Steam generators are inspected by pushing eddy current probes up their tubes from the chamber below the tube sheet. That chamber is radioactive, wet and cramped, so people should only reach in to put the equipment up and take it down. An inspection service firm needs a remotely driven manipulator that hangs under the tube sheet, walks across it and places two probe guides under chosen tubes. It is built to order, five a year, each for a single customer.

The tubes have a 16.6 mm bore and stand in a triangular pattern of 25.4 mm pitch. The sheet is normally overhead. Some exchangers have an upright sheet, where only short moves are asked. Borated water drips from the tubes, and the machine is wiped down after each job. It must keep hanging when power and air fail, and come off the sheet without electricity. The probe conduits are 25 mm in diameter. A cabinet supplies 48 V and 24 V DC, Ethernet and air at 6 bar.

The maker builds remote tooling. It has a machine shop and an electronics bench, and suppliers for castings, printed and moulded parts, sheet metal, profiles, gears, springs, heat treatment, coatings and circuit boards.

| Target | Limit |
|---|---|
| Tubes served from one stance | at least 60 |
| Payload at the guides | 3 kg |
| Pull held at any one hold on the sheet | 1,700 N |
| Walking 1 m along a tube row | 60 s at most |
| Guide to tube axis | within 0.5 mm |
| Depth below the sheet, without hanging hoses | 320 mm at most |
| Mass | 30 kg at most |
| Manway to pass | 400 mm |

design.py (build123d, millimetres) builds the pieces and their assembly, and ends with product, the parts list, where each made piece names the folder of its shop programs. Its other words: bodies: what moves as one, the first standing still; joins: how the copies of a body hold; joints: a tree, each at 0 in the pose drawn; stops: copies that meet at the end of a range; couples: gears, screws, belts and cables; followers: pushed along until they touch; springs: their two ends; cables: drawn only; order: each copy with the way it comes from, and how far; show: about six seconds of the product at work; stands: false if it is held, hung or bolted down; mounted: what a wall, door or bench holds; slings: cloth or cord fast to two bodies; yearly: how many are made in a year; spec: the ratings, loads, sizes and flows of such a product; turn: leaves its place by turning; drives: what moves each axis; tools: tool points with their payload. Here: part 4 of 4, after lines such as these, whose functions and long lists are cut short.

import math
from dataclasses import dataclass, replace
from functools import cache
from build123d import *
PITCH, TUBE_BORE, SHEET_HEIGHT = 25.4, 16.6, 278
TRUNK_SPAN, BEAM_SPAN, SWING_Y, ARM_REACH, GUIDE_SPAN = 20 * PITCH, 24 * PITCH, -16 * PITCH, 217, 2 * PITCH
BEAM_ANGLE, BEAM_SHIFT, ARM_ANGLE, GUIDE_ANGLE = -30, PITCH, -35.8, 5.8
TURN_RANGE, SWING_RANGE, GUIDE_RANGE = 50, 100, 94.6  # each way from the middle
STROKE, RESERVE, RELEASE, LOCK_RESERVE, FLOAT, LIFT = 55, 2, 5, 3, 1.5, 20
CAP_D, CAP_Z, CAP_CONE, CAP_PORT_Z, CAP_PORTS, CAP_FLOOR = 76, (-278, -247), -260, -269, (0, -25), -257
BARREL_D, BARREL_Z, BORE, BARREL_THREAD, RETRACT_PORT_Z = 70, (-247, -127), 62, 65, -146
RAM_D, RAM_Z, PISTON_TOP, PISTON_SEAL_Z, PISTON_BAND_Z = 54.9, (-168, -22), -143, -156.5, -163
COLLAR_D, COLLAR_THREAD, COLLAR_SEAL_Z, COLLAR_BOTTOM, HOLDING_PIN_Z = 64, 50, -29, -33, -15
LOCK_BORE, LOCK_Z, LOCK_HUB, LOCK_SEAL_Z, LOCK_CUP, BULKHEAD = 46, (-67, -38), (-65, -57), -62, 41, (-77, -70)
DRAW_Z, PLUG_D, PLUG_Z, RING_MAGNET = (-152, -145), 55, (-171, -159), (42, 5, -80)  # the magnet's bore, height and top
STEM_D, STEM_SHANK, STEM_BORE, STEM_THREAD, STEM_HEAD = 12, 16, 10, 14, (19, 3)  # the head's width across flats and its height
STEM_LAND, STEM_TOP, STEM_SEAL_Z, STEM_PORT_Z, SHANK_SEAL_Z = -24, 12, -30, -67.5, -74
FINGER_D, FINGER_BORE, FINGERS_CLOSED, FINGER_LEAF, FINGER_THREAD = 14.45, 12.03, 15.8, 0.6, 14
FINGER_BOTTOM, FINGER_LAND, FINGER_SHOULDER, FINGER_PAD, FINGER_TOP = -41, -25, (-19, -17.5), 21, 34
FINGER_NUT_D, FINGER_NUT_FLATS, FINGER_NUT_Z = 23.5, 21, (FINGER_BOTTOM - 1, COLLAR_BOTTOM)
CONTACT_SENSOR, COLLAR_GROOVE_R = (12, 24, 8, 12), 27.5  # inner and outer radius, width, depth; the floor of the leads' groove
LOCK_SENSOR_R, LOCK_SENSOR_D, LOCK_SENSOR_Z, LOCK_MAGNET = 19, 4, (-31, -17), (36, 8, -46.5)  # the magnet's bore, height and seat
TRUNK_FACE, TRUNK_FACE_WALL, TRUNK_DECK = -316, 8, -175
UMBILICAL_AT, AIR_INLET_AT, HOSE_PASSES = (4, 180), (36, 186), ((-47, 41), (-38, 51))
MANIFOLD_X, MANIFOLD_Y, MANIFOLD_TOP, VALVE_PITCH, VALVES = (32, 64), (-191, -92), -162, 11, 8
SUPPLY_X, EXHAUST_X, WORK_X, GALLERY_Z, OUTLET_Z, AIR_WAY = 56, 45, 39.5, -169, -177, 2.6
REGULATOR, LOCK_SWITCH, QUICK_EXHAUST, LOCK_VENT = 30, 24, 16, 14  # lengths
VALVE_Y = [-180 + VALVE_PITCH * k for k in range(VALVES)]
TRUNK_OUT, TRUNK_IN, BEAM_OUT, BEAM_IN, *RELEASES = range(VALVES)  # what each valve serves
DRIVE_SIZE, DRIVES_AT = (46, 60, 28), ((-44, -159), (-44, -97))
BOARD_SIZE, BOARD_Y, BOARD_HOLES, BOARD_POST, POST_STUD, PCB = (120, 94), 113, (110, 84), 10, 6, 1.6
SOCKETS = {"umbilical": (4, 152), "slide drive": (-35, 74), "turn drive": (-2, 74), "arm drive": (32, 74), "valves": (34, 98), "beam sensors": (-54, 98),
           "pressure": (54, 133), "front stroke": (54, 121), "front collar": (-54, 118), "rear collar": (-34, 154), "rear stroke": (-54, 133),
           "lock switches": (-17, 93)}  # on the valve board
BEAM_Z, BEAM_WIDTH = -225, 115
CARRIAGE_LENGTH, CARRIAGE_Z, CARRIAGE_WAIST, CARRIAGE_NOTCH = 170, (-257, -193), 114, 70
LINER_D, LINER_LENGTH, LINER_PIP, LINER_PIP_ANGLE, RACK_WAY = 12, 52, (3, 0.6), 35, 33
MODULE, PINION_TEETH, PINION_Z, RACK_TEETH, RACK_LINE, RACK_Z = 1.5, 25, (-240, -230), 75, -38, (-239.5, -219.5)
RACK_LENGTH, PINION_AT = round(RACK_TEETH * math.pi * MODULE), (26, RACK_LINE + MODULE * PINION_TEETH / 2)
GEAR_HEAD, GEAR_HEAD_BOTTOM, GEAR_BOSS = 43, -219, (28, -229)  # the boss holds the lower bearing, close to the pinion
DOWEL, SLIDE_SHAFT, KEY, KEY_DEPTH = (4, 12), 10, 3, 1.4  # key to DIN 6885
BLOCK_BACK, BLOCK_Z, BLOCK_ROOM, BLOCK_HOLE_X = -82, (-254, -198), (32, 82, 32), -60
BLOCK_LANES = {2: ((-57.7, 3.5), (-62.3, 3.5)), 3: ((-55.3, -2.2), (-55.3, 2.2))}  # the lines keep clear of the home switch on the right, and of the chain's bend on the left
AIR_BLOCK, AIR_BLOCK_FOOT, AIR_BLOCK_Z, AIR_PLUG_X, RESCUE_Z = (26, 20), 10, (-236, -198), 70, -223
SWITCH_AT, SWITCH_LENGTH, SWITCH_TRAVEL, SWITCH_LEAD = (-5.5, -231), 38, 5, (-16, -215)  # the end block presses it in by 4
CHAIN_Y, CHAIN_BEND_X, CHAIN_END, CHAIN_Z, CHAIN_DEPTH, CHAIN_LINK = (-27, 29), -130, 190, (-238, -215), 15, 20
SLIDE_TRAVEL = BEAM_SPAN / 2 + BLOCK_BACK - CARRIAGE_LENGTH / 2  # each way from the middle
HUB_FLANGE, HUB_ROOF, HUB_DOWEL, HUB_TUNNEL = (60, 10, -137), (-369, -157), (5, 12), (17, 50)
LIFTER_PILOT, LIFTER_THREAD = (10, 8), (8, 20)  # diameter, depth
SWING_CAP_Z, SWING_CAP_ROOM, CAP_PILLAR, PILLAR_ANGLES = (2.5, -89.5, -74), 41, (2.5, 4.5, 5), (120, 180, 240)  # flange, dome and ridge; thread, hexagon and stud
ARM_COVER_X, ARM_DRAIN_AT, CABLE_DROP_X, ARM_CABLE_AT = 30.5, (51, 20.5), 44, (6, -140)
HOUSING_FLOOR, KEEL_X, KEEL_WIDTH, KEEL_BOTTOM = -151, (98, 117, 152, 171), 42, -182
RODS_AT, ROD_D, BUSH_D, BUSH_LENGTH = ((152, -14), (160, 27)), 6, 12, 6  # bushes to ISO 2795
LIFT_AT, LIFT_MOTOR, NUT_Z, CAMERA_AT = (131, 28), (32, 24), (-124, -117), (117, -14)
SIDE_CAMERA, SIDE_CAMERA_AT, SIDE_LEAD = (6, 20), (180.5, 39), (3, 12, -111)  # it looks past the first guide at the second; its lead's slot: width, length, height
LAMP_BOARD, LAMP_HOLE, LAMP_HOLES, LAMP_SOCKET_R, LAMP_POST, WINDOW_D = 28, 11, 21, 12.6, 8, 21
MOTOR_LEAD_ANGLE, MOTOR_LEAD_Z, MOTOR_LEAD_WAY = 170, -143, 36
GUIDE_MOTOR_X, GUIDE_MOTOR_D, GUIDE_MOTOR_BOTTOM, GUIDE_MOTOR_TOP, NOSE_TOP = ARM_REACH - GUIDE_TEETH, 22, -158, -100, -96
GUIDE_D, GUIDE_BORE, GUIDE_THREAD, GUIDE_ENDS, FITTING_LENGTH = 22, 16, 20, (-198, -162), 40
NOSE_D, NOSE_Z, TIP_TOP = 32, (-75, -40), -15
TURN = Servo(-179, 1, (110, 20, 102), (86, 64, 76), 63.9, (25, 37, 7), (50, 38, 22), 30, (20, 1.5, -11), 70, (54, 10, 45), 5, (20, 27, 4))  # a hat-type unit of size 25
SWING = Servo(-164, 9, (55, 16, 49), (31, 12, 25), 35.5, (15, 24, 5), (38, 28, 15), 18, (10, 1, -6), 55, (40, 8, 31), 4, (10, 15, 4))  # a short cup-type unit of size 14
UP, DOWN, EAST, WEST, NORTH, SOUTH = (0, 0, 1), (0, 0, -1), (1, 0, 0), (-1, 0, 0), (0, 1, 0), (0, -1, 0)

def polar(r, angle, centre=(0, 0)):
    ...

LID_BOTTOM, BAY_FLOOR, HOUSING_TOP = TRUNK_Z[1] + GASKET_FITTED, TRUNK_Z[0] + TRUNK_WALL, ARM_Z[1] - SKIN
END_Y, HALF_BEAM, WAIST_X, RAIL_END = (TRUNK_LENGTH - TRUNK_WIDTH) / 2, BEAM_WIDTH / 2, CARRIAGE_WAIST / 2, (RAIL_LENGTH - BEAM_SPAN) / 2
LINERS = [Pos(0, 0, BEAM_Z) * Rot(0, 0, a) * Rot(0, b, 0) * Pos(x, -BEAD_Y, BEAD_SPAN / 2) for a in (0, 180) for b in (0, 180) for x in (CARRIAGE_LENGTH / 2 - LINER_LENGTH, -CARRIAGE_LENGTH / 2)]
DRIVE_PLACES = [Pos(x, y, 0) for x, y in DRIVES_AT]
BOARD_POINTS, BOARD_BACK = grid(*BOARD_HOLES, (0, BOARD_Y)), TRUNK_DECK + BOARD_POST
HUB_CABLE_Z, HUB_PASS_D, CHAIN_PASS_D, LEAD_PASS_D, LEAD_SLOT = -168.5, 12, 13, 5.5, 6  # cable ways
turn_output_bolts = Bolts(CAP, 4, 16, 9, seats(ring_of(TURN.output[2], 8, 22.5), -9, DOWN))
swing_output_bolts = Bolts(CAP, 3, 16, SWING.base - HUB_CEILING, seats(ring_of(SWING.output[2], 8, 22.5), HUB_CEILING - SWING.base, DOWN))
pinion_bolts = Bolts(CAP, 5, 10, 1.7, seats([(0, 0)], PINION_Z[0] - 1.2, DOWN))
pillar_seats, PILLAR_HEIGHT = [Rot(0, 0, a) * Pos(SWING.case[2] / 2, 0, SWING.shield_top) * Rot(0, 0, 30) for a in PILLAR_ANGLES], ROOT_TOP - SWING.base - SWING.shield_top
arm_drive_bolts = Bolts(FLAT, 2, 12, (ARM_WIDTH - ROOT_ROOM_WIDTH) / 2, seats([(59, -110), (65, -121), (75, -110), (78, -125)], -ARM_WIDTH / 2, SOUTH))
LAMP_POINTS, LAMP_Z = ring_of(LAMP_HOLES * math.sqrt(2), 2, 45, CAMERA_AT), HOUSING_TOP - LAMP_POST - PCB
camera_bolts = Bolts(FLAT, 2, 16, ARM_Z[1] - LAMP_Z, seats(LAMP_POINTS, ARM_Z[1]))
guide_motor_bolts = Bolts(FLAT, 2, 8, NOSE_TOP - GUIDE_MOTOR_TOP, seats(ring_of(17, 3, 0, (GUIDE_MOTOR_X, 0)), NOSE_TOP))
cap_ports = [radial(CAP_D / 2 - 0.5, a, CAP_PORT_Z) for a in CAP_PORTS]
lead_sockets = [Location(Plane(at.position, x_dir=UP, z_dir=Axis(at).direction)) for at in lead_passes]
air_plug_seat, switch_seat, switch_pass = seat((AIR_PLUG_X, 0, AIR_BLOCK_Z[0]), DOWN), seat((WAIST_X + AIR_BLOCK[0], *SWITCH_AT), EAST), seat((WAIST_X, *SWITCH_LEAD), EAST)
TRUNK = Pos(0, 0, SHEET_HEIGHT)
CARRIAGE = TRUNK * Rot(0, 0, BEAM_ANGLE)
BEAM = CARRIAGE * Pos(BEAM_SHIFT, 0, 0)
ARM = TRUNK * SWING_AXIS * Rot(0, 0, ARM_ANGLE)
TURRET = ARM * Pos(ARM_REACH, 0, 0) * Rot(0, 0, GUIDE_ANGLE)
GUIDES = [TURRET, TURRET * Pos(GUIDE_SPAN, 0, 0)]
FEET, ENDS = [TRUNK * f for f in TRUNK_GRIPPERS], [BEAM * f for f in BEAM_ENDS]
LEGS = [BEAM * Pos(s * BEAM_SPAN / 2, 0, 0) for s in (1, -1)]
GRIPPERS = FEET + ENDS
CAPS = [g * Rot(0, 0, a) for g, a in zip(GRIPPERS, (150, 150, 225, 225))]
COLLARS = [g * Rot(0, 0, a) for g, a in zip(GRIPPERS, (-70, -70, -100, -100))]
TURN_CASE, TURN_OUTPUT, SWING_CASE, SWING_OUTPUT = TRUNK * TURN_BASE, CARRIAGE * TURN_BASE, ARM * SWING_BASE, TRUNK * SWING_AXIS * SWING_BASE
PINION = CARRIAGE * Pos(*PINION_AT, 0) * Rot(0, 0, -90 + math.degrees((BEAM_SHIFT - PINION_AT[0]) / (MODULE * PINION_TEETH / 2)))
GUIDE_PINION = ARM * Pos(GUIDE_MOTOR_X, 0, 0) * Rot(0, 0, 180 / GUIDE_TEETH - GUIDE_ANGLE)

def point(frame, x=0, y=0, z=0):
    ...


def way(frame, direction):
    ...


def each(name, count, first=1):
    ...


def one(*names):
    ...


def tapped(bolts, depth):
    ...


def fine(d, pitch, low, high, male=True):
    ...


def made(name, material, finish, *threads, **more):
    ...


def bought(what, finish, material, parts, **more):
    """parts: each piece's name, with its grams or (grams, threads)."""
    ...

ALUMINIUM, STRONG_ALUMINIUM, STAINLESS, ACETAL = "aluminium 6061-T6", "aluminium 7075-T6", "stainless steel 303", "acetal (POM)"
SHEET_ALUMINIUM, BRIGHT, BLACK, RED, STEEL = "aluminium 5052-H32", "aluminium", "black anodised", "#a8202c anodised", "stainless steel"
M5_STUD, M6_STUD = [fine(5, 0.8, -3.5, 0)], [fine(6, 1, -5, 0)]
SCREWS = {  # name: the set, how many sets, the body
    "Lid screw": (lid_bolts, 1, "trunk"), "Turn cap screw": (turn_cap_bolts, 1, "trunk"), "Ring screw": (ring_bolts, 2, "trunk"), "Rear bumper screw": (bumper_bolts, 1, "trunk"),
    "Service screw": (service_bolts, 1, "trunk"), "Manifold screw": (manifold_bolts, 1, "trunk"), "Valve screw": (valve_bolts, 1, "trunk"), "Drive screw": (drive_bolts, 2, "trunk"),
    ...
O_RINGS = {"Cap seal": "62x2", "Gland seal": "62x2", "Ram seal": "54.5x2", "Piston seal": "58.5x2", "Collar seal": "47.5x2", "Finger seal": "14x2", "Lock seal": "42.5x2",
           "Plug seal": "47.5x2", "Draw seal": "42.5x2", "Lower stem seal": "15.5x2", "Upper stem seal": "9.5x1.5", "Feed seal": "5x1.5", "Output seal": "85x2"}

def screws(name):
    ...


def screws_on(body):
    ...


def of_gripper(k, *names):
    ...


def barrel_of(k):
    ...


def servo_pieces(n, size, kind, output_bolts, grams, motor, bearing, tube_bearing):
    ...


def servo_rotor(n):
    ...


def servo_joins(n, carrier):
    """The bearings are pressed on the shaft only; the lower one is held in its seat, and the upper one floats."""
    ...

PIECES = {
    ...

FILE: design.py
    **made("Fingers", "stainless steel 420", STEEL, fine(FINGER_THREAD, 0.5, FINGER_BOTTOM, COLLAR_BOTTOM - 2), flexible=True),
    **made("Finger nut", STAINLESS, STEEL, fine(FINGER_THREAD, 0.5, FINGER_BOTTOM + 2, COLLAR_BOTTOM, False)), **made("Lock piston", STRONG_ALUMINIUM, BRIGHT, fine(STEM_THREAD, 1, *LOCK_HUB, False)),
    **made("Feed tube", "stainless steel 304", STEEL), **made("Lock spring", "stainless steel 304", STEEL), **made("Finger spring", "stainless steel 304", STEEL),
    **made("Rack rail", "aluminium 6063-T6", BRIGHT), **made("Plain rail", "aluminium 6063-T6", BRIGHT), **made("Rack", STAINLESS, STEEL), **made("Pinion", "stainless steel 420", STEEL),
    **made("Lifter pin", STAINLESS, STEEL, fine(LIFTER_THREAD[0], 1.25, -LIFTER_THREAD[1], -LIFTER_PILOT[1] - 2.5)), **made("Lifter socket", STAINLESS, STEEL),
    **made("Turret", STRONG_ALUMINIUM, BRIGHT), **made("Guide wheel", STAINLESS, STEEL), **made("Guide pinion", "phosphor bronze", "bronze"),
    **made("Upper bracket", ALUMINIUM, RED), **made("Lower bracket", ALUMINIUM, RED),
    **{k: v for name, low in zip(("First guide", "Second guide"), GUIDE_ENDS)
       for k, v in made(name, "stainless steel 304", STEEL, fine(GUIDE_THREAD, 1, NOSE_Z[0] + 2, NOSE_Z[0] + 10), fine(GUIDE_THREAD, 1, low - 10, low - 2)).items()},
    **made("Guide nose", ACETAL, "black plastic", fine(GUIDE_THREAD, 1, NOSE_Z[0], NOSE_Z[0] + 10, False), fine(GUIDE_THREAD, 1, NOSE_Z[1] - 10, NOSE_Z[1], False)),
    **made("Guide tip", STAINLESS, "chrome", fine(GUIDE_THREAD, 1, NOSE_Z[1] - 10, NOSE_Z[1] - 2)), **made("Conduit fitting", ALUMINIUM, BRIGHT, fine(GUIDE_THREAD, 1, -10, 0, False)),
    **servo_pieces("Turn", 25, "hollow hat type, 160:1", turn_output_bolts, (480, 330, 140, 100, 35, 110, 25, 3), "50 x 14, 48 V, 0.5 N m, peak 1.75 N m", 6805, "6704, 20 x 27 x 4"),
    **servo_pieces("Swing", 14, "short cup type with a through bore, 100:1", swing_output_bolts, (215, 65, 45, 42, 13, 45, 12, 1), "38 x 6, 48 V, 0.1 N m, peak 0.32 N m", 6802, "6700, 10 x 15 x 4"),
    "Guide bearing outer": {"bought": "BEARING 6805"}, "Guide bearing inner": {"bought": "BEARING 6805"},
    **{name: {"bought": f"ISO2338 {d}x{length}", "finish": STEEL} for name, (d, length) in (("Dowel", DOWEL), ("Hub dowel", HUB_DOWEL))},
    **bought("servo gearmotor 48 V 120 W, self-locking spiroid gear 200:1, 10.5 N m, with encoder, IP65", "black paint", "steel",
             {"Slide motor": 400, "Slide motor shaft": (30, tapped(pinion_bolts, 13))}),
    **bought("flat servo motor 32 mm, 48 V 60 W, 0.1 N m, peak 0.2 N m, with encoder and lead screw Tr4 x 1, IP65", STEEL, "steel", {"Lift motor": 85, "Lift screw": 6, "Lift nut": 6}),
    **bought("servo gearmotor 22 mm, 48 V 12 W, with a backlash-free strain wave gear 100:1, 2 N m, peak 2.5 N m, with encoder, IP65", "black paint", "steel", {"Guide motor": (125, tapped(guide_motor_bolts, 10)), "Guide motor shaft": 7}),
    **bought("3/2 solenoid valve, 10 mm, 24 V 2.5 W, balanced poppet for pressure at any port, 0.4 l/s per bar", "grey plastic", "PBT-GF30", {"Valve": 22}),
    **bought("push-in fitting M5 for 4 mm hose", "nickel", "brass", {"Outlet fitting": (3, M5_STUD), "Cap fitting": (3, M5_STUD), "Rescue fitting": (3, M5_STUD)}),
    **bought("screw-in pressure regulator M5 for 4 mm hose, set to 0.8 bar, with free return flow", "nickel", "brass", {"Regulator": (10, M5_STUD)}),
    **{k: v for name, d, threads in (("Quick exhaust", 5, M5_STUD), ("Rescue valve", 6, M6_STUD))
       for k, v in bought(f"quick-exhaust fitting M{d} for 4 mm hose, 0.6 l/s per bar", "nickel", "brass", {name: (7, threads)}).items()},
    **bought("quick-exhaust valve, M5 stud and M5 socket, 0.4 l/s per bar", "nickel", "brass", {"Lock vent": (6, M5_STUD + [fine(5, 0.8, LOCK_VENT - 5, LOCK_VENT, False)])}),
    **bought("push-in fitting M5 for 4 mm hose with a pressure switch, 24 V, open above 0.5 bar", "nickel", "brass", {"Lock switch": (10, M5_STUD)}),
    **bought("push-in elbow M5 for 4 mm hose", "black plastic", "PBT-GF30", {"Elbow": (4, [fine(5, 0.8, -3, 0)])}),
    **bought("push-in fitting M6 for 6 mm hose", "nickel", "brass", {"Supply fitting": (5, M6_STUD)}),
    **bought("pressure sensor M6, 10 bar, 24 V", STEEL, STEEL, {"Pressure sensor": (10, M6_STUD)}),
    **bought("silencer M6", "bronze", "brass", {"Silencer": (4, M6_STUD)}),
    **bought("bulkhead union M8 x 1 for 4 mm hose", "nickel", "brass", {"Hose bulkhead": (9, [fine(8, 1, -12, 0)])}),
    **bought("sealed sensor socket M8 x 1, 4 poles, with its angled plug", "black plastic", "PBT-GF30", {"Lead socket": (8, [fine(8, 1, -10, 0)])}),
    **bought("sealed push-pull connector, size 1, 14 poles, with its socket M12 x 1", "chrome", "brass", {"Arm plug": (25, [fine(HUB_PASS_D, 1, -TRUNK_FACE_WALL, 0)])}),
    **{k: v for name, d in (("Carriage bush", CHAIN_PASS_D), ("Switch bush", LEAD_PASS_D)) for k, v in bought(f"cable bush {d:g}", "black rubber", "rubber EPDM", {name: 0.2}).items()},
    **bought("EtherCAT servo drive 48 V, 10 A, peak 20 A, with brake output and safe torque off", "dark grey paint", "aluminium", {"Servo drive": 100}),
    **bought("three-axis EtherCAT micro servo drive 48 V, 3 A, peak 6 A, with brake output", "dark grey paint", "aluminium", {"Arm drive": (55, tapped(arm_drive_bolts, 14))}),
    **bought("hexagon spacer M3 x 10 with stud", "nickel", "brass", {"Board post": (2, [fine(3, 0.5, -POST_STUD, 0), fine(3, 0.5, BOARD_POST - POST_STUD, BOARD_POST, False)])}),
    **bought("hexagon spacer M2.5 x 8 with stud", STEEL, STEEL, {"Cap pillar": (1, [fine(2.5, 0.45, -CAP_PILLAR[2], 0), fine(2.5, 0.45, PILLAR_HEIGHT - 6, PILLAR_HEIGHT, False)])}),
    **bought("spacer 4 x 2.2 x 8", "white plastic", "PA6", {"Lamp spacer": 0.1}),
    **bought("keyed push-pull connector, size 4, 48 V 20 A with 24 V and two Ethernet links", "chrome", "brass", {"Umbilical plug": (130, [fine(20, 1, -18, 0)])}),
    **bought("keyed push-pull connector, size 4, 48 V 20 A with 24 V and two Ethernet links", "black rubber", "rubber EPDM", {"Umbilical boot": 5}),
    **bought("air quick coupling M12 x 1 with plug", STEEL, STEEL, {"Air coupling": (70, [fine(12, 1, -14, 0)])}),
    **bought("open air plug M10 x 1, mechanically coded, with its coupling for the lifter's hose", STEEL, STEEL, {"Air plug": (18, [fine(10, 1, -6, 0)])}),
    **bought("sprung plunger switch M5, 24 V, 5 mm travel", "blackened steel", STEEL, {"Home switch": (2, M5_STUD), "Home plunger": 5}),
    **bought("snap-in piezo button 30 mm with ring light, 24 V", "#d8e040 plastic", "PC", {"Ring button": 14}),
    **bought("snap-in piezo button 30 mm with ring light, 24 V", STEEL, STEEL, {"Button face": 8}),
    **bought("samarium cobalt ring magnet 46 x 42 x 5", "nickel", "steel", {"Ring magnet": 11.5}),
    **bought("samarium cobalt ring magnet 41 x 36 x 8", "nickel", "steel", {"Lock magnet": 20}),
    **bought("magnetic position sensor 4 mm, 24 V, with a taught window", "black plastic", "PBT-GF30", {"Lock sensor": 1}),
    **bought("guide strip 4 x 1.55, cut to length", "dark grey plastic", "UHMW-PE", {"Piston strip": 1.1, "Gland strip": 1}, flexible=True),
    **bought("wiper ring 55 x 61 x 4", "black rubber", "rubber EPDM", {"Wiper": 2.5}),
    **bought("inductive contact sensor 24 V", "black plastic", "PBT-GF30", {"Contact sensor": 4}),
    **bought("magnetic stroke sensor 24 V", "black plastic", "PBT-GF30", {"Stroke sensor": 5}),
    **bought("open polymer liner for a 10 mm bead, with locating pip", "#d9c98a plastic", ACETAL, {"Liner": 2}),
    **bought("energy chain 15 x 23, R28, with end brackets", "black plastic", "PA6", {"Energy chain": 70}),
    **bought("large washer DIN 9021 M5", STEEL, STEEL, {"Pinion washer": 1.5}),
    **bought("potted Ethernet camera 24 V with wide-angle lens, lamp output and an input for a second head, IP67", "black paint", "aluminium", {"Camera": (35, tapped(camera_bolts, 18))}),
    **bought("wide-angle camera head 6 x 20, IP67", STEEL, STEEL, {"Side camera": 3}),
    **bought("glass window 21 x 2", "clear", "glass", {"Window": 2}),
    **bought("hardened and ground stainless shaft 6 h6 x 63", STEEL, STEEL, {"Lift rod": 14}),
    **bought("sintered bronze bush 6 x 12 x 6", "bronze", "sintered bronze", {"Lift bush": 3.5}),
    **{name: {"bought": f"ORING {size}", "material": "rubber EPDM"} for name, size in O_RINGS.items()},
    **{name: {"bought": bolts.name, "finish": STEEL} for name, (bolts, _, _) in SCREWS.items()},
}

GRIPPER_NAMES = ("front", "rear", "right", "left")
BODIES = {
    "trunk": ["Trunk-1"],
    "turn rotor": servo_rotor("Turn"),
    "carriage": one("Turn reducer output", "Turn output scale", "Turn tube", "Turn tube bearing inner", "Output flange", "Output seal", "Carriage", "Carriage cover", "Air block", "Slide motor", "Ring button", "Button face",
                    "Air plug", "Rescue fitting", "Home switch", "Energy chain", "Carriage bush", "Switch bush") + each("Liner", 8) + each("Dowel", 2) + screws_on("carriage"),
    "plunger": ["Home plunger-1"],
    "pinion": one("Slide motor shaft", "Pinion", "Pinion washer") + screws_on("pinion"),
    "beam": one("Rack rail", "Plain rail", "Rack") + [c for name in ("End block", "End bumper", "Leg band", "Side housing", "Leg barrel") for c in each(name, 2)] + screws_on("beam")
            + [c for k in (2, 3) for c in of_gripper(k, "Cap", "Gland", "Feed tube", "Cap seal", "Gland seal", "Ram seal", "Gland strip", "Wiper", "Stroke sensor", "Elbow", "Cap fitting", "Quick exhaust")],
    **{f"{n} ram": of_gripper(k, "Ram", "Collar", "Ram plug", "Lock spring", "Piston seal", "Collar seal", "Plug seal", "Finger seal", "Lower stem seal", "Feed seal", "Ring magnet", "Contact sensor",
                               "Lock sensor", "Piston strip") for k, n in enumerate(GRIPPER_NAMES)},
    **{f"{n} stem": of_gripper(k, "Stem", "Wedge", "Lock piston", "Draw piston", "Lock seal", "Draw seal", "Upper stem seal", "Lock magnet", "Finger spring") for k, n in enumerate(GRIPPER_NAMES)},
    **{f"{n} fingers": of_gripper(k, "Fingers", "Finger nut") for k, n in enumerate(GRIPPER_NAMES)},
    "arm": one("Swing reducer", "Swing housing", "Swing shield", "Swing stator", "Swing brake", "Swing encoder", "Swing steady", "Swing tube bearing outer", "Arm root", "Arm cover", "Swing cap", "Camera housing", "Housing lid", "Lifter socket",
               "Lamp board", "Camera", "Side camera", "Window", "Arm drive", "Lift motor", "Swing wave washer", "Swing cap gasket", "Housing gasket") + each("Swing bearing outer", 2) + each("Lamp spacer", 2) + each("Lift rod", 2)
           + each("Cap pillar", 3) + screws_on("arm"),
    "swing rotor": servo_rotor("Swing"),
    "lift screw": ["Lift screw-1"],
    "head": one("Tool head", "Lift nut", "Guide motor") + each("Lift bush", 4) + each("Guide bearing outer", 2) + screws_on("head"),
    "guide pinion": one("Guide motor shaft", "Guide pinion") + screws_on("guide pinion"),
    "turret": one("Turret", "Guide wheel", "Lug ring", "Upper bracket", "Lower bracket", "Guide collar", "First guide", "Second guide")
              + [c for name in ("Guide bearing inner", "Guide nose", "Guide tip", "Conduit fitting") for c in each(name, 2)] + screws_on("turret"),
}


def hinge(name, base, moves, frame, z, span=None):
    return {"name": name, "type": "hinge", "on": base, "moves": moves, "at": point(frame, z=z), "axis": list(UP), **({"range": [round(v, 1) for v in span]} if span else {})}


def slide(name, base, moves, at, axis, span):
    return {"name": name, "type": "slide", "on": base, "moves": moves, "at": at, "axis": list(axis), "range": [round(v, 1) for v in span]}


def about(middle, reach):
    return middle - reach, middle + reach


SLIDE_RANGE = about(-BEAM_SHIFT, SLIDE_TRAVEL)
JOINTS = [
    hinge("turn", "trunk", "carriage", TURN_CASE, 10, about(-BEAM_ANGLE, TURN_RANGE)),
    hinge("turn rotor", "trunk", "turn rotor", TURN_CASE, sum(TURN.motor) / 2),
    slide("slide", "carriage", "beam", point(CARRIAGE, z=BEAM_Z), way(CARRIAGE, EAST), SLIDE_RANGE),
    slide("home switch", "carriage", "plunger", point(CARRIAGE * switch_seat, z=10), way(CARRIAGE, EAST), (-SWITCH_TRAVEL, 0)),
    hinge("pinion", "carriage", "pinion", PINION, GEAR_BOSS[1] + 12),
    hinge("swing", "trunk", "arm", SWING_CASE, 8, about(-90 - ARM_ANGLE, SWING_RANGE)),
    hinge("swing rotor", "arm", "swing rotor", SWING_CASE, sum(SWING.motor) / 2),
    slide("lift", "arm", "head", point(ARM, *RODS_AT[0], HOUSING_FLOOR + 17), UP, (0, LIFT)),
    hinge("lift screw", "arm", "lift screw", ARM * Pos(*LIFT_AT, 0), HOUSING_FLOOR + 14),
    hinge("guide turn", "head", "turret", TURRET, -135, about(-GUIDE_ANGLE, GUIDE_RANGE)),
    hinge("guide pinion", "head", "guide pinion", GUIDE_PINION, GUIDE_MOTOR_TOP - 6),
    # rams, stems and fingers are round, and free to turn about their axes, which does no harm
    *[slide(f"{n} stroke", "trunk" if k < 2 else "beam", f"{n} ram", point(GRIPPERS[k], z=PISTON_TOP), UP, (-STROKE, RESERVE)) for k, n in enumerate(GRIPPER_NAMES)],
    *[slide(f"{n} lock", f"{n} ram", f"{n} stem", point(GRIPPERS[k], z=SHANK_SEAL_Z), UP, (-LOCK_RESERVE, RELEASE)) for k, n in enumerate(GRIPPER_NAMES)],
    *[slide(f"{n} float", f"{n} ram", f"{n} fingers", point(GRIPPERS[k], z=COLLAR_SEAL_Z), UP, (-FLOAT, 0)) for k, n in enumerate(GRIPPER_NAMES)],
]

STOPS = [
    {"joint": "slide", "at": round(SLIDE_RANGE[0], 1), "between": ["End block-1", "Carriage-1"]}, {"joint": "slide", "at": round(SLIDE_RANGE[1], 1), "between": ["End block-2", "Carriage-1"]},
    *[{"joint": "guide turn", "at": round(end, 1), "between": one("Lower bracket", "Tool head")} for end in about(-GUIDE_ANGLE, GUIDE_RANGE)],
    {"joint": "lift", "at": 0, "between": one("Tool head", "Camera housing")}, {"joint": "lift", "at": LIFT, "between": one("Tool head", "Housing gasket")},
    *[stop for k, n in enumerate(GRIPPER_NAMES) for stop in (
        {"joint": f"{n} stroke", "at": RESERVE, "between": of_gripper(k, "Ram", "Gland")}, {"joint": f"{n} stroke", "at": -STROKE, "between": [f"Ram-{k + 1}", barrel_of(k)]},
        {"joint": f"{n} lock", "at": -LOCK_RESERVE, "between": of_gripper(k, "Lock piston", "Ram")},  # in a tube, the fingers stop the wedge at 0
        {"joint": f"{n} lock", "at": RELEASE, "between": of_gripper(k, "Lock piston", "Collar")},
        {"joint": f"{n} float", "at": 0, "between": of_gripper(k, "Finger nut", "Collar")}, {"joint": f"{n} float", "at": -FLOAT, "between": of_gripper(k, "Fingers", "Collar")})],
]

COUPLES = [
    {"follows": "turn rotor", "drive": "turn", "ratio": 161, "between": one("Turn wave generator", "Turn reducer output"), "unit": True},
    {"follows": "swing rotor", "drive": "swing", "ratio": 100, "between": one("Swing wave generator", "Swing reducer output"), "unit": True},
    {"follows": "pinion", "drive": "slide", "ratio": 360 / (math.pi * MODULE * PINION_TEETH), "between": one("Pinion", "Rack")},
    {"follows": "lift screw", "drive": "lift", "ratio": -360, "between": one("Lift screw", "Lift nut"), "unit": True},
    {"follows": "guide pinion", "drive": "guide turn", "ratio": -1, "between": one("Guide pinion", "Guide wheel")},
]

DRIVES = [  # on an upright sheet the weight asks up to 43 N m of the turn, 12 of the swing and 1.5 of the guides, for the seconds of a move
    {"joint": "turn", "by": one("Turn stator", "Turn rotor"), "rated": 47, "peak": 123, "speed": 50, "brake": True},
    {"joint": "slide", "by": one("Slide motor", "Slide motor shaft"), "rated": 550, "peak": 750, "speed": 95},  # the gear locks itself
    {"joint": "swing", "by": one("Swing stator", "Swing rotor"), "rated": 5.4, "peak": 19, "speed": 60, "brake": True},
    {"joint": "lift", "by": one("Lift motor", "Lift screw"), "rated": 225, "peak": 450, "speed": 20},  # head, payload and the bushes' friction ask 110 N; the screw locks itself
    {"joint": "guide turn", "by": one("Guide motor", "Guide motor shaft"), "rated": 1.8, "peak": 2.3, "speed": 90},  # it is homed against a stop
    # Out, a ram gets 0.8 bar from a regulator: 240 N, so that a missed tube can't jack the walker off. In, it gets 6 bar: 390 N.
    # With that the holding pair draws the walker up until the landing collars' sensors close; only then do these lock, and their springs clamp them to the sheet.
    # The speed is that of going in, with the bore's air let out at the cap: 0.5 s. Going out takes up to 1 s, so that the fingers enter the tubes gently.
    *[{"joint": f"{n} stroke", "by": [barrel_of(k), f"Ram-{k + 1}"], "rated": 240, "peak": 390, "speed": 100} for k, n in enumerate(GRIPPER_NAMES)],
    *[{"joint": f"{n} lock", "by": of_gripper(k, "Ram", "Lock piston"), "rated": 1800, "peak": 1870, "speed": 40} for k, n in enumerate(GRIPPER_NAMES)],  # air releases; the spring locks, with 1030 N
]

JOINS = [
    *servo_joins("Turn", "Output flange-1"), *servo_joins("Swing", "Hub-1"),
    *[[copy, "Turret-1", "press"] for copy in each("Guide bearing inner", 2)], ["Guide bearing outer-1", "Tool head-1", "press"], ["Guide bearing outer-2", "Tool head-1", "glue"],
    *[join for k in range(4) for join in ([*of_gripper(k, "Feed tube", "Cap"), "glue"], [*of_gripper(k, "Ring magnet", "Ram"), "glue"], [*of_gripper(k, "Contact sensor", "Collar"), "glue"],
                                          [*of_gripper(k, "Lock magnet", "Lock piston"), "glue"], [*of_gripper(k, "Lock sensor", "Collar"), "glue"], [f"Stroke sensor-{k + 1}", barrel_of(k), "glue"],
                                          [*of_gripper(k, "Draw piston", "Stem"), "glue"])],
    *[[copy, "Carriage-1", "snap"] for copy in each("Liner", 8)], *[[copy, "Carriage-1", "press"] for copy in each("Dowel", 2)],
    *[[f"Leg band-{k}", f"Gland-{k + 2}", "clamp"] for k in (1, 2)],
    *[[copy, "Camera housing-1", "press"] for copy in each("Lift rod", 2)], *[[copy, "Tool head-1", "press"] for copy in each("Lift bush", 4)],
    [*one("Lift nut", "Tool head"), "glue"], [*one("Window", "Housing lid"), "glue"], [*one("Side camera", "Camera housing"), "glue"], [*one("Ring button", "Carriage cover"), "snap"],
    *[[copy, "Carriage-1", "glue"] for copy in one("Carriage bush", "Switch bush")], *[[copy, "Trunk-1", "press"] for copy in each("Hub dowel", 2)],
]


def put(copies, direction=UP, travel=200, frame=TRUNK):
    return {"put": copies if isinstance(copies, list) else [copies if copies[0] == "@" or copies[-1].isdigit() else f"{copies}-1"], "from": way(frame, direction), "travel": travel}


def group(name, first, *steps):
    return {"group": name, "steps": [{"put": first if isinstance(first, list) else [first]}, *steps]}


def fasten(name, *frames, travel=None, first=1):
    """The screws of a set, each from its own side; those that come the same way share a step."""
    bolts, ways = SCREWS[name][0], {}
    for k, place in enumerate(bolts.moved(*frames).places):
        ways.setdefault(tuple(way(place, UP)), []).append(f"{name}-{first + k}")
    return [put(copies, direction, travel or bolts.length + 110) for direction, copies in ways.items()]


def gripper_steps(k):
    n = lambda name: f"{name}-{k + 1}"
    return [
        group(n("draw piston"), n("Draw piston"), put(n("Draw seal"))),
        group(n("stem"), n("Stem"), put("@" + n("draw piston")), put(n("Upper stem seal")), put(n("Lock spring"))),
        group(n("lock piston"), n("Lock piston"), put(n("Lock seal")), put(n("Lock magnet"))),
        group(n("ram"), n("Ram"), put(n("Piston seal"), DOWN), put(n("Piston strip"), DOWN), put(n("Ring magnet"), DOWN), put(n("Lower stem seal")),
              put("@" + n("stem"), DOWN), put("@" + n("lock piston")), put(n("Finger spring"))),  # a bench press holds the spring down until the lock piston is on
        group(n("gland"), n("Gland"), put(n("Ram seal"), DOWN), put(n("Gland strip")), put(n("Wiper")), put(n("Gland seal"), DOWN)),
        group(n("collar"), n("Collar"), put(n("Finger seal"), DOWN), put(n("Collar seal"), DOWN), put(n("Fingers")), put(n("Finger nut"), DOWN), put(n("Lock sensor")), put(n("Contact sensor"))),
        group(n("ram plug"), n("Ram plug"), put(n("Plug seal")), put(n("Feed seal"))),
        group(n("cap"), n("Cap"), put(n("Cap seal")), put(n("Feed tube"))),
        group(n("gripper"), barrel_of(k), put("@" + n("ram")), put("@" + n("gland")), put("@" + n("collar")), put(n("Wedge")), put("@" + n("ram plug"), DOWN), put("@" + n("cap"), DOWN)),
    ]


def servo_steps(n, *on_shield):
    """The rotor with its bearings, the motor that it goes into, and the steady."""
    pair = lambda k: [f"{n} bearing inner-{k}", f"{n} bearing outer-{k}"]
    return [group(f"{n} shaft", f"{n} shaft-1", put(f"{n} rotor"), put(pair(1), DOWN), put(pair(2))),
            group(f"{n} motor", f"{n} housing-1", put(f"{n} stator"), put(f"@{n} shaft"), put(f"{n} wave washer"), put(f"{n} shield"), put(f"{n} wave generator", DOWN), *on_shield),
            group(f"{n} steady", f"{n} steady-1", put(one(f"{n} tube bearing inner", f"{n} tube bearing outer"), DOWN))]


def reducer(n):
    return one(f"{n} reducer", f"{n} reducer output")


def brake_and_encoder(n):
    return [put(one(f"{n} brake", f"{n} brake hub")), put(one(f"{n} encoder", f"{n} rotor scale", f"{n} output scale")), put(f"@{n} steady")]


ORDER = [
    *[step for k in range(4) for step in gripper_steps(k)], *servo_steps("Turn"), *servo_steps("Swing", put(each("Cap pillar", 3))),
    group("output", "Output flange-1", put("Turn tube"), put("Output seal")),
    group("air block", "Air block-1", put("Rescue fitting", WEST, 30, CARRIAGE)),
    group("carriage", "Carriage-1", *[put([f"Liner-{k + 1}" for k, at in enumerate(LINERS) if side * point(at, LINER_LENGTH / 2)[0] > 0], (side, 0, 0), 60, CARRIAGE) for side in (-1, 1)],
          put("@air block", EAST, 60, CARRIAGE), *fasten("Air block screw", CARRIAGE), put("Air plug", DOWN), put(one("Home switch", "Home plunger"), EAST, 60, CARRIAGE), put("Carriage bush", WEST, 40, CARRIAGE),
          put("Switch bush", EAST, 40, CARRIAGE), put(each("Dowel", 2))),
    group("rack rail", "Rack rail-1", put("Rack", NORTH, 40, BEAM), *fasten("Rack screw", BEAM)),
    group("carriage cover", "Carriage cover-1", put(one("Ring button", "Button face"), DOWN)),
    group("manifold", "Manifold-1", put(each("Valve", VALVES)), *fasten("Valve screw", TRUNK), put(each("Outlet fitting", 2) + each("Regulator", 2) + each("Lock vent", 4), WEST, 30), put(each("Lock switch", 4), WEST, 30),
          put(["Pressure sensor-1", "Silencer-1"], SOUTH, 30), put(one("Supply fitting", "Rescue valve"), NORTH, 30)),
    group("housing lid", "Camera-1", put("Lamp board"), put(each("Lamp spacer", 2)), put("Housing lid"), *fasten("Camera screw", ARM), put("Window")),
    group("turret", "Turret-1", put("Guide wheel", DOWN), *fasten("Wheel screw", TURRET), put(["Guide bearing inner-2", "Guide bearing outer-2"], DOWN)),  # pressed on by its inner ring, up to the wheel's hub
    *[group(f"nose {k}", f"Guide nose-{k}", put(f"Guide tip-{k}")) for k in (1, 2)],
    group("head", "Tool head-1", put(each("Lift bush", 2), DOWN), put(each("Lift bush", 2, 3)), put(one("Guide motor", "Guide motor shaft"), DOWN), *fasten("Guide motor screw", ARM),
          put(["Guide bearing inner-1", "Guide bearing outer-1"], DOWN), put("Lug ring", EAST, 80, ARM)),  # an anvil backs this bearing's inner ring from below when the turret goes in
    group("housing", "Camera housing-1", put("Lifter socket", DOWN), *fasten("Socket screw", ARM), put(each("Lift rod", 2)), put(one("Lift motor", "Lift screw", "Lift nut")), *fasten("Lift motor screw", ARM),
          put("@head"), put("Side camera"), put("Housing gasket"), put("@housing lid"), *fasten("Housing screw", ARM), put("Guide pinion"), *fasten("Pinion set screw", GUIDE_PINION, travel=60), put("@turret"), *fasten("Lug set screw", TURRET, travel=60),
          put("First guide"), put("@nose 1"), put("Guide collar", DOWN), *fasten("Collar set screw", TURRET, travel=60), put(one("Upper bracket", "Lower bracket"), EAST, 60, TURRET),
          put(screws("Bracket screw"), SOUTH, 60, TURRET), put("Second guide"), put("@nose 2"), put(screws("Bracket set screw"), NORTH, 60, TURRET), put(each("Conduit fitting", 2), DOWN)),
    group("arm root", "Arm root-1", put(reducer("Swing")), put("@Swing motor"), *fasten("Swing case screw", SWING_CASE), put("Arm drive", DOWN), *fasten("Arm drive screw", ARM), *fasten("Blanking screw", ARM),
          put("@housing", EAST, 120, ARM), *fasten("Tenon screw", ARM), put("Arm cover", DOWN), *fasten("Arm cover screw", ARM)),
    group("hub cover", "Hub cover-1", put(each("Lifter pin", 2), NORTH, 60)),
    group("hub", "Hub-1", put("Swing tube")),

    {"put": ["Trunk-1"]}, put(each("Hub dowel", 2), SOUTH, 30), put("Arm plug", SOUTH, 30), *[put(f"Lead socket-{k + 1}", UP, 30, at) for k, at in enumerate(lead_sockets)],
    put(reducer("Turn")), put("@Turn motor"), *fasten("Turn shield screw", TURN_CASE), *fasten("Turn case screw", TURN_CASE),
    put("@output", DOWN), *fasten("Turn output screw", TURN_OUTPUT), *brake_and_encoder("Turn"), *fasten("Turn brake screw", TURN_CASE),
    put("@manifold"), *fasten("Manifold screw", TRUNK), put("Service cover", DOWN), *fasten("Service screw", TRUNK), put(each("Hose bulkhead", 4), DOWN),
    put("@carriage", DOWN), *fasten("Carriage screw", CARRIAGE), put(one("Slide motor", "Slide motor shaft"), DOWN), *fasten("Gear head screw", CARRIAGE),
    {"put": one("Energy chain"), "path": [way(CARRIAGE, (0, 40, 0)), [0, 0, -100]]}, *fasten("Chain screw", CARRIAGE), put("@rack rail", EAST, 700, BEAM), put("Plain rail", EAST, 700, BEAM),
    put("Pinion", DOWN), put("Pinion washer", DOWN), *fasten("Pinion screw", PINION), put("@carriage cover", DOWN), *fasten("Carriage cover screw", CARRIAGE),
    *[put(f"End block-{k + 1}", EAST, 120, end) for k, end in enumerate(ENDS)], *fasten("Rail screw", *ENDS), *fasten("Chain end screw", ENDS[0], travel=60),
    *[put(f"End bumper-{k + 1}", EAST, 80, end) for k, end in enumerate(ENDS)], *fasten("End bumper screw", *ENDS),
    put("@hub", SOUTH, 120), *fasten("Hub screw", TRUNK), put("@arm root"), *fasten("Swing output screw", SWING_OUTPUT), *brake_and_encoder("Swing"), *fasten("Swing brake screw", SWING_CASE),
    put("Swing cap gasket"), put("Swing cap"), *fasten("Swing cap screw", ARM), *fasten("Pillar screw", ARM), put("@hub cover", DOWN), *fasten("Hub front screw", TRUNK), *fasten("Hub rear screw", TRUNK),
    *[put(f"@gripper-{k + 1}", DOWN, 400) for k in range(4)], put(each("Flange ring", 2), DOWN), *fasten("Ring screw", *FEET), *fasten("Leg screw", *ENDS),
    *[put(f"{name}-{k + 1}", UP, 15, cap * port) for k, cap in enumerate(CAPS) for name, port in zip(("Cap fitting", "Quick exhaust"), cap_ports)],
    *[put(f"Elbow-{k + 1}", WEST, 8, g) for k, g in enumerate(GRIPPERS)], put(each("Stroke sensor", 4)),
    put(each("Leg band", 2)), *fasten("Band screw", *LEGS), put(each("Side housing", 2), SOUTH, 60, BEAM), *fasten("Side screw", *LEGS),
    put(one("Umbilical plug", "Umbilical boot"), DOWN), put("Air coupling", DOWN), put("Rear bumper", NORTH, 80), *fasten("Rear bumper screw", TRUNK),
    put(each("Servo drive", 2)), *fasten("Drive screw", *[TRUNK * at for at in DRIVE_PLACES]), put(each("Board post", 4)), put("Valve board"), *fasten("Board screw", TRUNK),
    put("Trunk gasket"), put("Trunk lid"), *fasten("Lid screw", TRUNK), put("Turn cap gasket"), put("Turn cap"), *fasten("Turn cap screw", TRUNK),  # the collars' leads stand up in their grooves, and are plugged in afterwards
]


def via(body, frame, *points):
    return [(body, Vector(point(frame, *p))) for p in points]


def cable(d, finish, *stretches):
    """A cable along straight runs, whose corners are bent at eight diameters, or less where the runs are short."""
    points = [p for stretch in stretches for p in stretch]
    runs = [(b[1] - a[1]).normalized() for a, b in zip(points, points[1:])]
    lengths = [(b[1] - a[1]).length for a, b in zip(points, points[1:])]
    bends = [0, *[math.tan(math.radians(a.get_angle(b)) / 2) for a, b in zip(runs, runs[1:])], 0]
    through = [(*points[0], runs[0])]
    for k in range(1, len(points) - 1):
        body, corner = points[k]
        reach = bends[k] * min(8 * d, *[0.98 * lengths[i] / max(bends[i] + bends[i + 1], 1e-6) for i in (k - 1, k)])
        through += [(body, corner - runs[k - 1] * reach, runs[k - 1]), (body, corner + runs[k] * reach, runs[k])] if reach > 0.2 else [(body, corner, runs[k])]
    through.append((*points[-1], runs[-1]))
    return {"d": d, "finish": finish, "through": [[body, [round(v, 2) for v in p], [round(v, 4) for v in heading]] for body, p, heading in through]}


LEAD, HOSE, GREY = "black rubber", "black plastic", "grey plastic"
in_trunk = lambda *points: via("trunk", TRUNK, *points)
in_carriage = lambda *points: via("carriage", CARRIAGE, *points)
in_beam = lambda *points: via("beam", CARRIAGE, *points)
in_arm = lambda *points: via("arm", ARM, *points)
plug = lambda name, z, dx=0: [(SOCKETS[name][0] + dx, SOCKETS[name][1], level) for level in (BOARD_BACK + PCB + 10, z)]  # up from a socket of the board
drive_plug = lambda k, dx, dy, z: [(DRIVES_AT[k][0] + dx, DRIVES_AT[k][1] + dy, level) for level in (TRUNK_DECK + DRIVE_SIZE[2], z)]


def from_outlet(k, *points):
    """Out of a valve's fitting, switch or regulator, and up out of the bay."""
    length, bend = (LOCK_VENT + LOCK_SWITCH, 12.5) if k in RELEASES else (REGULATOR if k in (TRUNK_OUT, BEAM_OUT) else 12, 15)
    x, y = MANIFOLD_X[0] - length, VALVE_Y[k]
    return in_trunk((x, y, OUTLET_Z), (x - bend, y, OUTLET_Z), (x - bend, y, -136), *points)


def down_the_turn_axis(side, x, y):
    """Up beside the motor at the angle side, over it, and down the tube at (x, y) of the carriage."""
    riser = polar(42, side)
    return in_trunk((*riser, -135), (*riser, -79)) + via("trunk", CARRIAGE, (x, y, -79), (x, y, -110)) + in_carriage((x, y, -190))


def along_the_chain(x, y, across, z):
    """From the tube, under the slide motor, and through the chain to its fixed end."""
    near, far, bend = CHAIN_Y[0] + across, CHAIN_Y[1] - across, CHAIN_BEND_X - (CHAIN_Y[1] - CHAIN_Y[0]) / 2 + across
    return in_carriage((x, y, -222), (x, y, -235), (-32, near, -233), (-75, near, -232), (bend, near, z)) + in_beam((bend, far, z), (CHAIN_END + 5, far, z))


def to_the_cap(body, k, port, *points):
    """Through points in the gripper's frame into one of its cap's fittings."""
    return via(body, GRIPPERS[k], *points) + via(body, CAPS[k] * cap_ports[port], (0, 0, 32), (0, 0, (12, QUICK_EXHAUST)[port]))


def rail_lane(lane):
    return BEAM_Z + 4.5 * (lane - 2.5)


def to_the_left_leg(lane):
    """Along the hollow of the plain rail, and round the walls of the end block's room."""
    (across, low), z, wall = CHAIN_LANES[lane][2:], rail_lane(lane), 2.2 - BLOCK_ROOM[1] / 2
    return (in_beam((CHAIN_END + 22, CHAIN_Y[1] - across, low), (CHAIN_END + 22, 50, z))
            + via("beam", GRIPPERS[3], (BLOCK_BACK - 50, -50, z), (BLOCK_BACK - 12, wall, z), (BLOCK_BACK + BLOCK_ROOM[0] - 3, wall, z)))


def trunk_gripper_hose(k, port):
    x, y = HOSE_PASSES[port]
    return to_the_cap("trunk", k, port, (x, y, -150), (x, y, -218), (*polar(69.5, 150 + CAP_PORTS[port]), -245))


def leg_hose(k, port):
    at = BLOCK_LANES[k][port]
    return to_the_cap("beam", k, port, (*at, rail_lane(1 + port)), (*at, rail_lane(1 + port) - 13), (*at, -280), (-52 + 4 * port, -52 + 22 * port, -282))


def leg_retract_hose(k):
    return via("beam", GRIPPERS[k], (*BLOCK_LANES[k][0], rail_lane(3)), (*BLOCK_LANES[k][0], rail_lane(3) + 13), (*BLOCK_LANES[k][0], -194), (-43, 0, -175), (-43, 0, RETRACT_PORT_Z - 15))


def contact_lead(k, *points):
    return via(f"{GRIPPER_NAMES[k]} ram", COLLARS[k], (CONTACT_SENSOR[1], 0, -8), (COLLAR_D / 2 + 18, 0, -8)) + via("trunk" if k < 2 else "beam", GRIPPERS[k], *points)


def leg_contact_lead(k):
    loop = [(-48, -45, -14), (-66, -28, -70), (-62, -12, -135)] if k == 2 else [(-16, -50, -45), (-48, -38, -120)]
    return contact_lead(k, *loop, (*BLOCK_LANES[k][1], -185), (*BLOCK_LANES[k][1], rail_lane(4) + 10), (*BLOCK_LANES[k][1], rail_lane(4)))[::-1]


def leg_stroke_lead(k, side):
    return via("beam", LEGS[k], (0, -39, -168), (0, -39, -196), (side * 26, -37, -196), (side * 42, -18, -182), (-side * BLOCK_HOLE_X, -3, -182), (-side * BLOCK_HOLE_X, -3, -211))


CHAIN_LANES = ((0.3, -1.5, 3, -233), (-4.2, 4, 3, -228), (0, 6, -2, -233), (4.3, 3.5, -2, -228), (5.8, -1.8, 0, -222))  # in the tube (x, y), in the chain (across, z)


def beam_line(lane, side):
    x, y, across, z = CHAIN_LANES[lane]
    return down_the_turn_axis(side, x, y) + along_the_chain(x, y, across, z)


def beam_hose(lane):
    valve, side = (*RELEASES[2:], BEAM_OUT, BEAM_IN)[lane], (-89, -101, -125, -113)[lane]
    return from_outlet(valve) + beam_line(lane, side)


def trunk_collar_lead(k):
    """From the collar, in a bow that lets the ram travel, to its plug."""
    return contact_lead(k) + via("trunk", TRUNK * lead_sockets[k], (95, 0, 32), (50, 0, 17), (22, 0, 17))


def lock_lead(k):
    """The lock sensor's cores join the contact sensor's in one sheath."""
    return cable(1.5, GREY, via(f"{GRIPPER_NAMES[k]} ram", COLLARS[k], (LOCK_SENSOR_R, 0, LOCK_SENSOR_Z[1]), (LOCK_SENSOR_R + 2, 0, HOLDING_PIN_Z), (COLLAR_GROOVE_R + 3, 0, HOLDING_PIN_Z), (COLLAR_D / 2 + 4, 0, -8)))


def valve_wire(k):
    """Each valve has a red and a black flying lead."""
    lane, y = 51 + k, VALVE_Y[-1 - k // 2] + 1.5 - 3 * (k % 2)
    return cable(1, ("black plastic", "red plastic")[k % 2], in_trunk(*plug("valves", -125, 2 * k - 15), (lane, 60, -125), (lane, -80, -129), (lane, y + 6, -129), (50, y, -129), (44, y, MANIFOLD_TOP + 26)))


def lock_switch_lead(k):
    x, y, lane = MANIFOLD_X[0] - LOCK_VENT - LOCK_SWITCH / 2, VALVE_Y[RELEASES[k]], 47 - 2.2 * k
    return cable(2, GREY, in_trunk((x, y, OUTLET_Z + 5), (x, y, -122), (lane, y + 22, -122), (lane, 44, -122), *plug("lock switches", -124, 6 - 4 * k)[::-1]))


def switch_wire(apart, finish):
    """The home switch's two leads run to the slide motor's terminals."""
    x, (y, z) = WAIST_X + AIR_BLOCK[0] + 2 + apart, SWITCH_LEAD
    return cable(1.4, finish, in_carriage((x, SWITCH_AT[0] - 4, SWITCH_AT[1]), (x, -20, SWITCH_AT[1]), (WAIST_X + 12, y, z + apart), (PINION_AT[0] + GEAR_HEAD / 2, y, z + apart)))


def lamp_wire(apart, finish):
    """From the camera's lamp output to the lamp board's socket."""
    x, y = polar(LAMP_SOCKET_R, 135, CAMERA_AT)
    return cable(0.7, finish, in_arm((x + apart, CAMERA_AT[1] + LAMP_BOARD / 2, LAMP_Z - 8), (x + apart, 3, LAMP_Z - 8), (x + apart, 3, HOUSING_TOP - 1), (x + apart, y + apart, HOUSING_TOP - 1), (x + apart, y + apart, LAMP_Z + PCB + 3)))


def branch(lane):
    return in_beam((CHAIN_END + 5, CHAIN_Y[1] - CHAIN_LANES[lane][2], CHAIN_LANES[lane][3])) + to_the_left_leg(lane)


# Supply, from the cabinet through the umbilical plug to J1 of the valve board:
#   48 V, 15 A peak: through a 16 A fuse and two stop contactors in the cabinet; J2, J3, J4 pass it through fuses of 6.3, 10 and 6.3 A to the slide, turn and arm drives, each with 24 V and EtherCAT.
#   24 V, 2.5 A, fused in the cabinet: drives' logic, brakes, valves, sensors, camera and lamp. 5 V, 0.2 A: made on the valve board for its controller, and by each drive for its encoders.
#   Video: an Ethernet link of its own, from the camera along the arm's cable to J4, and across the board to J1. The side camera is a second head on the camera, which also supplies it.
#   Air, 6 bar: through the coupling to the manifold; two regulators give the rams 0.8 bar to go out. Each lock vents inside the trunk, through a quick-exhaust valve of its own, so its air can't reach the other locks.
# Turn stator (12 A peak), brake and encoder: Servo drive-2. Slide motor (6 A peak) with its encoder: Servo drive-1, down the turn axis.
# Swing stator (4 A peak), brake and encoder, lift motor and guide motor (3 A and 1 A peak, with encoders): the arm drive, fed through the arm plug and up the swing axis; the camera switches the lamp board.
# Eight valves: J5 of the valve board. Contact, lock, stroke and pressure sensors: J6 and J8 to J11 (trunk), J7 (beam, down the turn axis). Home switch and ring button: Servo drive-1, through the slide motor's cable.
# A gripper counts as locked when its lock sensor is on and its lock switch (J13), in series, finds the release line vented: that opens at 0.5 bar, and the wedge stays put up to 3.4.
# A pair's release valves get current only through two transistors that the other pair's locked signals close, and from a changeover relay that feeds one pair at a time.
# To load or recover the walker, air on the carriage's plug frees all four grippers.
# The stop button at the cabinet opens the 48 V and the valves' 24 V: the brakes set, the release air vents, and the springs keep the fingers locked.
CABLES = [
    cable(17, LEAD, in_trunk((*UMBILICAL_AT, -274), (*UMBILICAL_AT, -285), (-31, 180, -353))),
    cable(15, "yellow rubber", in_trunk((-31, 180, -353), (-58, 180, -406))),
    cable(6, HOSE, in_trunk((*AIR_INLET_AT, -258), (*AIR_INLET_AT, -272), (78, 186, -345), (45, 186, -388), (-20, 165, -358), (-80, 165, -395))),
    cable(8, LEAD, in_trunk((*UMBILICAL_AT, -170), (*UMBILICAL_AT, -132), (-26, 214, -106), (-70, 178, -106), (-34, 140, -106), *plug("umbilical", -118)[::-1])),
    cable(6, "blue plastic", in_trunk((*AIR_INLET_AT, -174), (*AIR_INLET_AT, -140), (62, 120, -140), (62, -10, -140), (SUPPLY_X, -52, GALLERY_Z), (SUPPLY_X, MANIFOLD_Y[1] + 15, GALLERY_Z))),
    cable(6, LEAD, in_trunk(*plug("slide drive", -118), (-58, 30, -118), *drive_plug(0, -10, 12, -118)[::-1])),
    cable(6, LEAD, in_trunk(*plug("turn drive", -110), (-50, 35, -110), *drive_plug(1, -6, 12, -110)[::-1])),
    cable(4, LEAD, in_trunk(*drive_plug(1, 10, -12, -114), (52, -60, -126), (56, 0, TURN.base + TURN.lead), (TURN.housing_d / 2, 0, TURN.base + TURN.lead), (TURN.stator[0] / 2, 0, TURN.base + TURN.lead))),  # turn stator
    cable(4, LEAD, in_trunk(*drive_plug(1, 12, 12, -107), (*polar(50, -68), -107), (*polar(TURN.brake[0] / 2, -68), -107))),  # turn brake and encoder
    cable(5, LEAD, in_trunk(*drive_plug(0, 4, -12, -126)), down_the_turn_axis(-140, -5.5, -1.5), in_carriage((-5.5, -1.5, -214), (-32, -1.8, -214))),  # slide motor
    *[valve_wire(k) for k in range(2 * VALVES)], *[lock_switch_lead(k) for k in range(4)],
    cable(3, GREY, in_trunk(*plug("pressure", -121), (64, 90, -121), (64, -200, -121), (SUPPLY_X, -228, -150), (SUPPLY_X, -228, GALLERY_Z), (SUPPLY_X, MANIFOLD_Y[0] - 18, GALLERY_Z))),  # pressure sensor
    *[cable(3, GREY, trunk_collar_lead(k)) for k in range(2)], *[lock_lead(k) for k in range(4)],
    cable(3, GREY, via("trunk", TRUNK * lead_sockets[0], (0, 0, -10), (0, 0, -22)), in_trunk((52, -268, -108), (52, -225, -105), (-62, -180, -105), *plug("front collar", -105)[::-1])),
    cable(3, GREY, via("trunk", TRUNK * lead_sockets[1], (0, 0, -10), (0, 0, -24)), in_trunk((-52, 268, -116), (-52, 215, -125), *plug("rear collar", -130)[::-1])),
    cable(3, GREY, in_trunk((39, -254, -130), (39, -254, -114), (58, -215, -108), *plug("front stroke", -112)[::-1])),  # front stroke sensor
    cable(3, GREY, in_trunk((-39, 254, -130), (-39, 254, -114), *plug("rear stroke", -124)[::-1])),  # rear stroke sensor
    cable(4, HOSE, from_outlet(RELEASES[0], (-20, -170, -134)), trunk_gripper_hose(0, 0)),  # release, front
    cable(4, HOSE, from_outlet(RELEASES[1], (-62, VALVE_Y[RELEASES[1]], -136), (-62, 110, -136)), trunk_gripper_hose(1, 0)),  # release, rear
    cable(4, HOSE, from_outlet(TRUNK_OUT), trunk_gripper_hose(0, 1)),  # stroke out, front
    cable(4, HOSE, in_trunk((-25, -191, -142), (-63, -150, -131), (-63, 120, -131)), trunk_gripper_hose(1, 1)),  # its branch to the rear
    cable(4, HOSE, from_outlet(TRUNK_IN, (-43, -196, -140), (-43, -218, RETRACT_PORT_Z), (-43, -239, RETRACT_PORT_Z))),  # stroke in, front
    cable(4, HOSE, in_trunk((-43, -215, -145), (-43, -190, -140), (-57, -120, -140), (-57, 100, -140), (43, 200, -140), (43, 222, RETRACT_PORT_Z), (43, 239, RETRACT_PORT_Z))),  # its branch
    cable(4, HOSE, in_trunk((EXHAUST_X, MANIFOLD_Y[1] + QUICK_EXHAUST, GALLERY_Z), (EXHAUST_X, -62, GALLERY_Z), (EXHAUST_X, -62, -138)), down_the_turn_axis(-65, 1, -6.1),
          in_carriage((1, -6.1, -197), (6, 6, RESCUE_Z), (28, 4, RESCUE_Z), (WAIST_X - 12, 0, RESCUE_Z))),  # the locks' release without power
    cable(4, HOSE, beam_hose(0), leg_hose(2, 0)),  # release, right
    cable(4, HOSE, beam_hose(1), to_the_left_leg(1), leg_hose(3, 0)),  # release, left
    cable(4, HOSE, beam_hose(2), leg_hose(2, 1)), cable(4, HOSE, branch(2), leg_hose(3, 1)),  # stroke out
    cable(4, HOSE, beam_hose(3), leg_retract_hose(2)), cable(4, HOSE, branch(3), leg_retract_hose(3)),  # stroke in
    cable(3, GREY, in_trunk(*plug("beam sensors", -130)), beam_line(4, 90), leg_contact_lead(2)), cable(3, GREY, branch(4), leg_contact_lead(3)),  # the beam's sensors
    cable(3, GREY, leg_stroke_lead(0, -1)), cable(3, GREY, leg_stroke_lead(1, 1)),
    *[switch_wire(dx, finish) for dx, finish in ((-0.8, "brown plastic"), (0.8, "blue plastic"))],
    cable(3, GREY, in_carriage((-5, -12, CARRIAGE_Z[0] + 9), (-5, -12, -227.5))),  # ring button
    cable(6, LEAD, in_trunk(*plug("arm drive", -118), (58, 30, -116), (58, -235, -116), (54, -275, -160), (34, -293.5, HUB_CABLE_Z), (8, -293.5, HUB_CABLE_Z), (0, TRUNK_FACE + TRUNK_FACE_WALL, HUB_CABLE_Z))),
    cable(6, LEAD, in_trunk((0, TRUNK_FACE - 38, HUB_CABLE_Z), (0, -370, HUB_CABLE_Z), (0, -386, -186.5), (0, SWING_Y, -186.5), (0, SWING_Y, -160)),
          in_arm((0, 0, -98), (0, 0, -79.2), (CABLE_DROP_X + 1, 1.5, -79.2), (CABLE_DROP_X + 1, 1.5, -148), (76, 0, -148), (76, 0, -129))),  # power, bus and video to the arm: loose cores in a sleeve, which bend tighter than a cable
    cable(3, LEAD, in_arm((53, -6, SWING.base + SWING.lead), (44, -5, SWING.base + SWING.lead), (36, 0, SWING.base + SWING.lead), (SWING.stator[0] / 2, 0, SWING.base + SWING.lead))),  # swing stator
    cable(3, LEAD, in_arm((53, -3, -118), (40, -2, -118), (40, -1, -98.5), (20, 0, -98.5))),  # swing brake and encoder
    cable(3, LEAD, in_arm((66, 9, -129), (66, 9, -141), (105, 9, -141), (*polar(LIFT_MOTOR[0] / 2, 215, LIFT_AT), -141))),  # lift motor
    cable(3, LEAD, in_arm((60, 0.8, -148), (80, 3, -142), (104, 3, -142), (117, -10, -146), (117, -14, LAMP_Z - 26))),  # the camera's 24 V and video: a branch of the arm's cable
    cable(2, LEAD, in_arm(*[(x, y, SIDE_LEAD[2]) for x, y in ((SIDE_CAMERA_AT[0] - SIDE_CAMERA[0] / 2, SIDE_CAMERA_AT[1]), (166, SIDE_CAMERA_AT[1]), (118, 50), (108, 40), (108, CAMERA_AT[1] + LAMP_BOARD / 2))])),  # side camera
    *[lamp_wire(apart, finish) for apart, finish in ((-0.4, "red plastic"), (0.4, "black plastic"))],
    cable(3, LEAD, in_arm((70, 6, -129), (70, 6, -138.5), (103, 6, -138.5), (116, 7, -116)), via("head", ARM, *[(*polar(r, MOTOR_LEAD_ANGLE, (GUIDE_MOTOR_X, 0)), MOTOR_LEAD_Z) for r in (44, GUIDE_MOTOR_D / 2)])),  # guide motor
]

product = {
    "name": "Steam generator tube-sheet walker",
    "yearly": 5,
    "pieces": PIECES,
    "bodies": BODIES,
    "joins": JOINS,
    "joints": JOINTS,
    "stops": STOPS,
    "couples": COUPLES,
    "followers": [{"joint": "home switch", "between": one("Home plunger", "End block"), "toward": 1}],
    "drives": DRIVES,
    "tools": [{"on": "Second guide-1", "at": point(GUIDES[1], z=TIP_TOP), "payload_kg": 3}],
    "springs": [{"copy": f"{name}-{k + 1}", "from": [f"{n} stem", point(GRIPPERS[k], z=low)], "to": [f"{n} {body}", point(GRIPPERS[k], z=high)]} for k, n in enumerate(GRIPPER_NAMES)
                for name, low, body, high in (("Lock spring", DRAW_Z[1], "ram", BULKHEAD[0]), ("Finger spring", LOCK_HUB[1], "fingers", FINGER_NUT_Z[0]))],
    "slings": [["Energy chain-1", "carriage", "beam"]],  # a chain of rigid links, screwed to both, that rolls round its bend and never comes taut
    "cables": CABLES,
    "order": ORDER,
    "show": [
        {"move": {"right lock": RELEASE, "left lock": RELEASE}, "seconds": 0.3},
        {"move": {"right stroke": -STROKE, "left stroke": -STROKE}, "seconds": 0.6},
        {"move": {"turn": 60, "slide": -4 * PITCH}, "seconds": 1.5},
        {"move": {"right stroke": 0, "left stroke": 0}, "seconds": 1},
        {"move": {"right lock": 0, "left lock": 0}, "seconds": 0.3},
        {"move": {"swing": -108.4, "guide turn": -11.6}, "seconds": 1.8},
        {"move": {"lift": -TIP_TOP}, "seconds": 0.8},
        {"move": {"lift": 0}, "seconds": 0.8},
        {"move": {"guide turn": -71.6}, "seconds": 0.7},
        {"move": {"lift": -TIP_TOP}, "seconds": 0.8},
    ],
    "stands": False,
    "mounted": ["Collar-1", "Collar-2"],  # the tubes hold the fingers of whichever pair is locked, and its collars lie against the sheet
    "spec": {"grams": 25000, "volts": 48,
             "loads": [{"on": copy, "newtons": 1700, "way": list(UP), "at": point(GRIPPERS[k], z=FINGER_TOP - 6)} for k, copy in enumerate(("Wedge-1", "Fingers-2"))],  # a gripper's rated pull; walking asks up to 810 N
             "flows": [{"of": "air", "bar": 6, "in": point(CAPS[0] * port, z=10), "out": point(GRIPPERS[0], 15, 0, z), "bore": 2}  # release air under the lock piston, stroke air under the ram
                       for port, z in zip(cap_ports, (STEM_PORT_Z, CAP_CONE + 40))]},
}
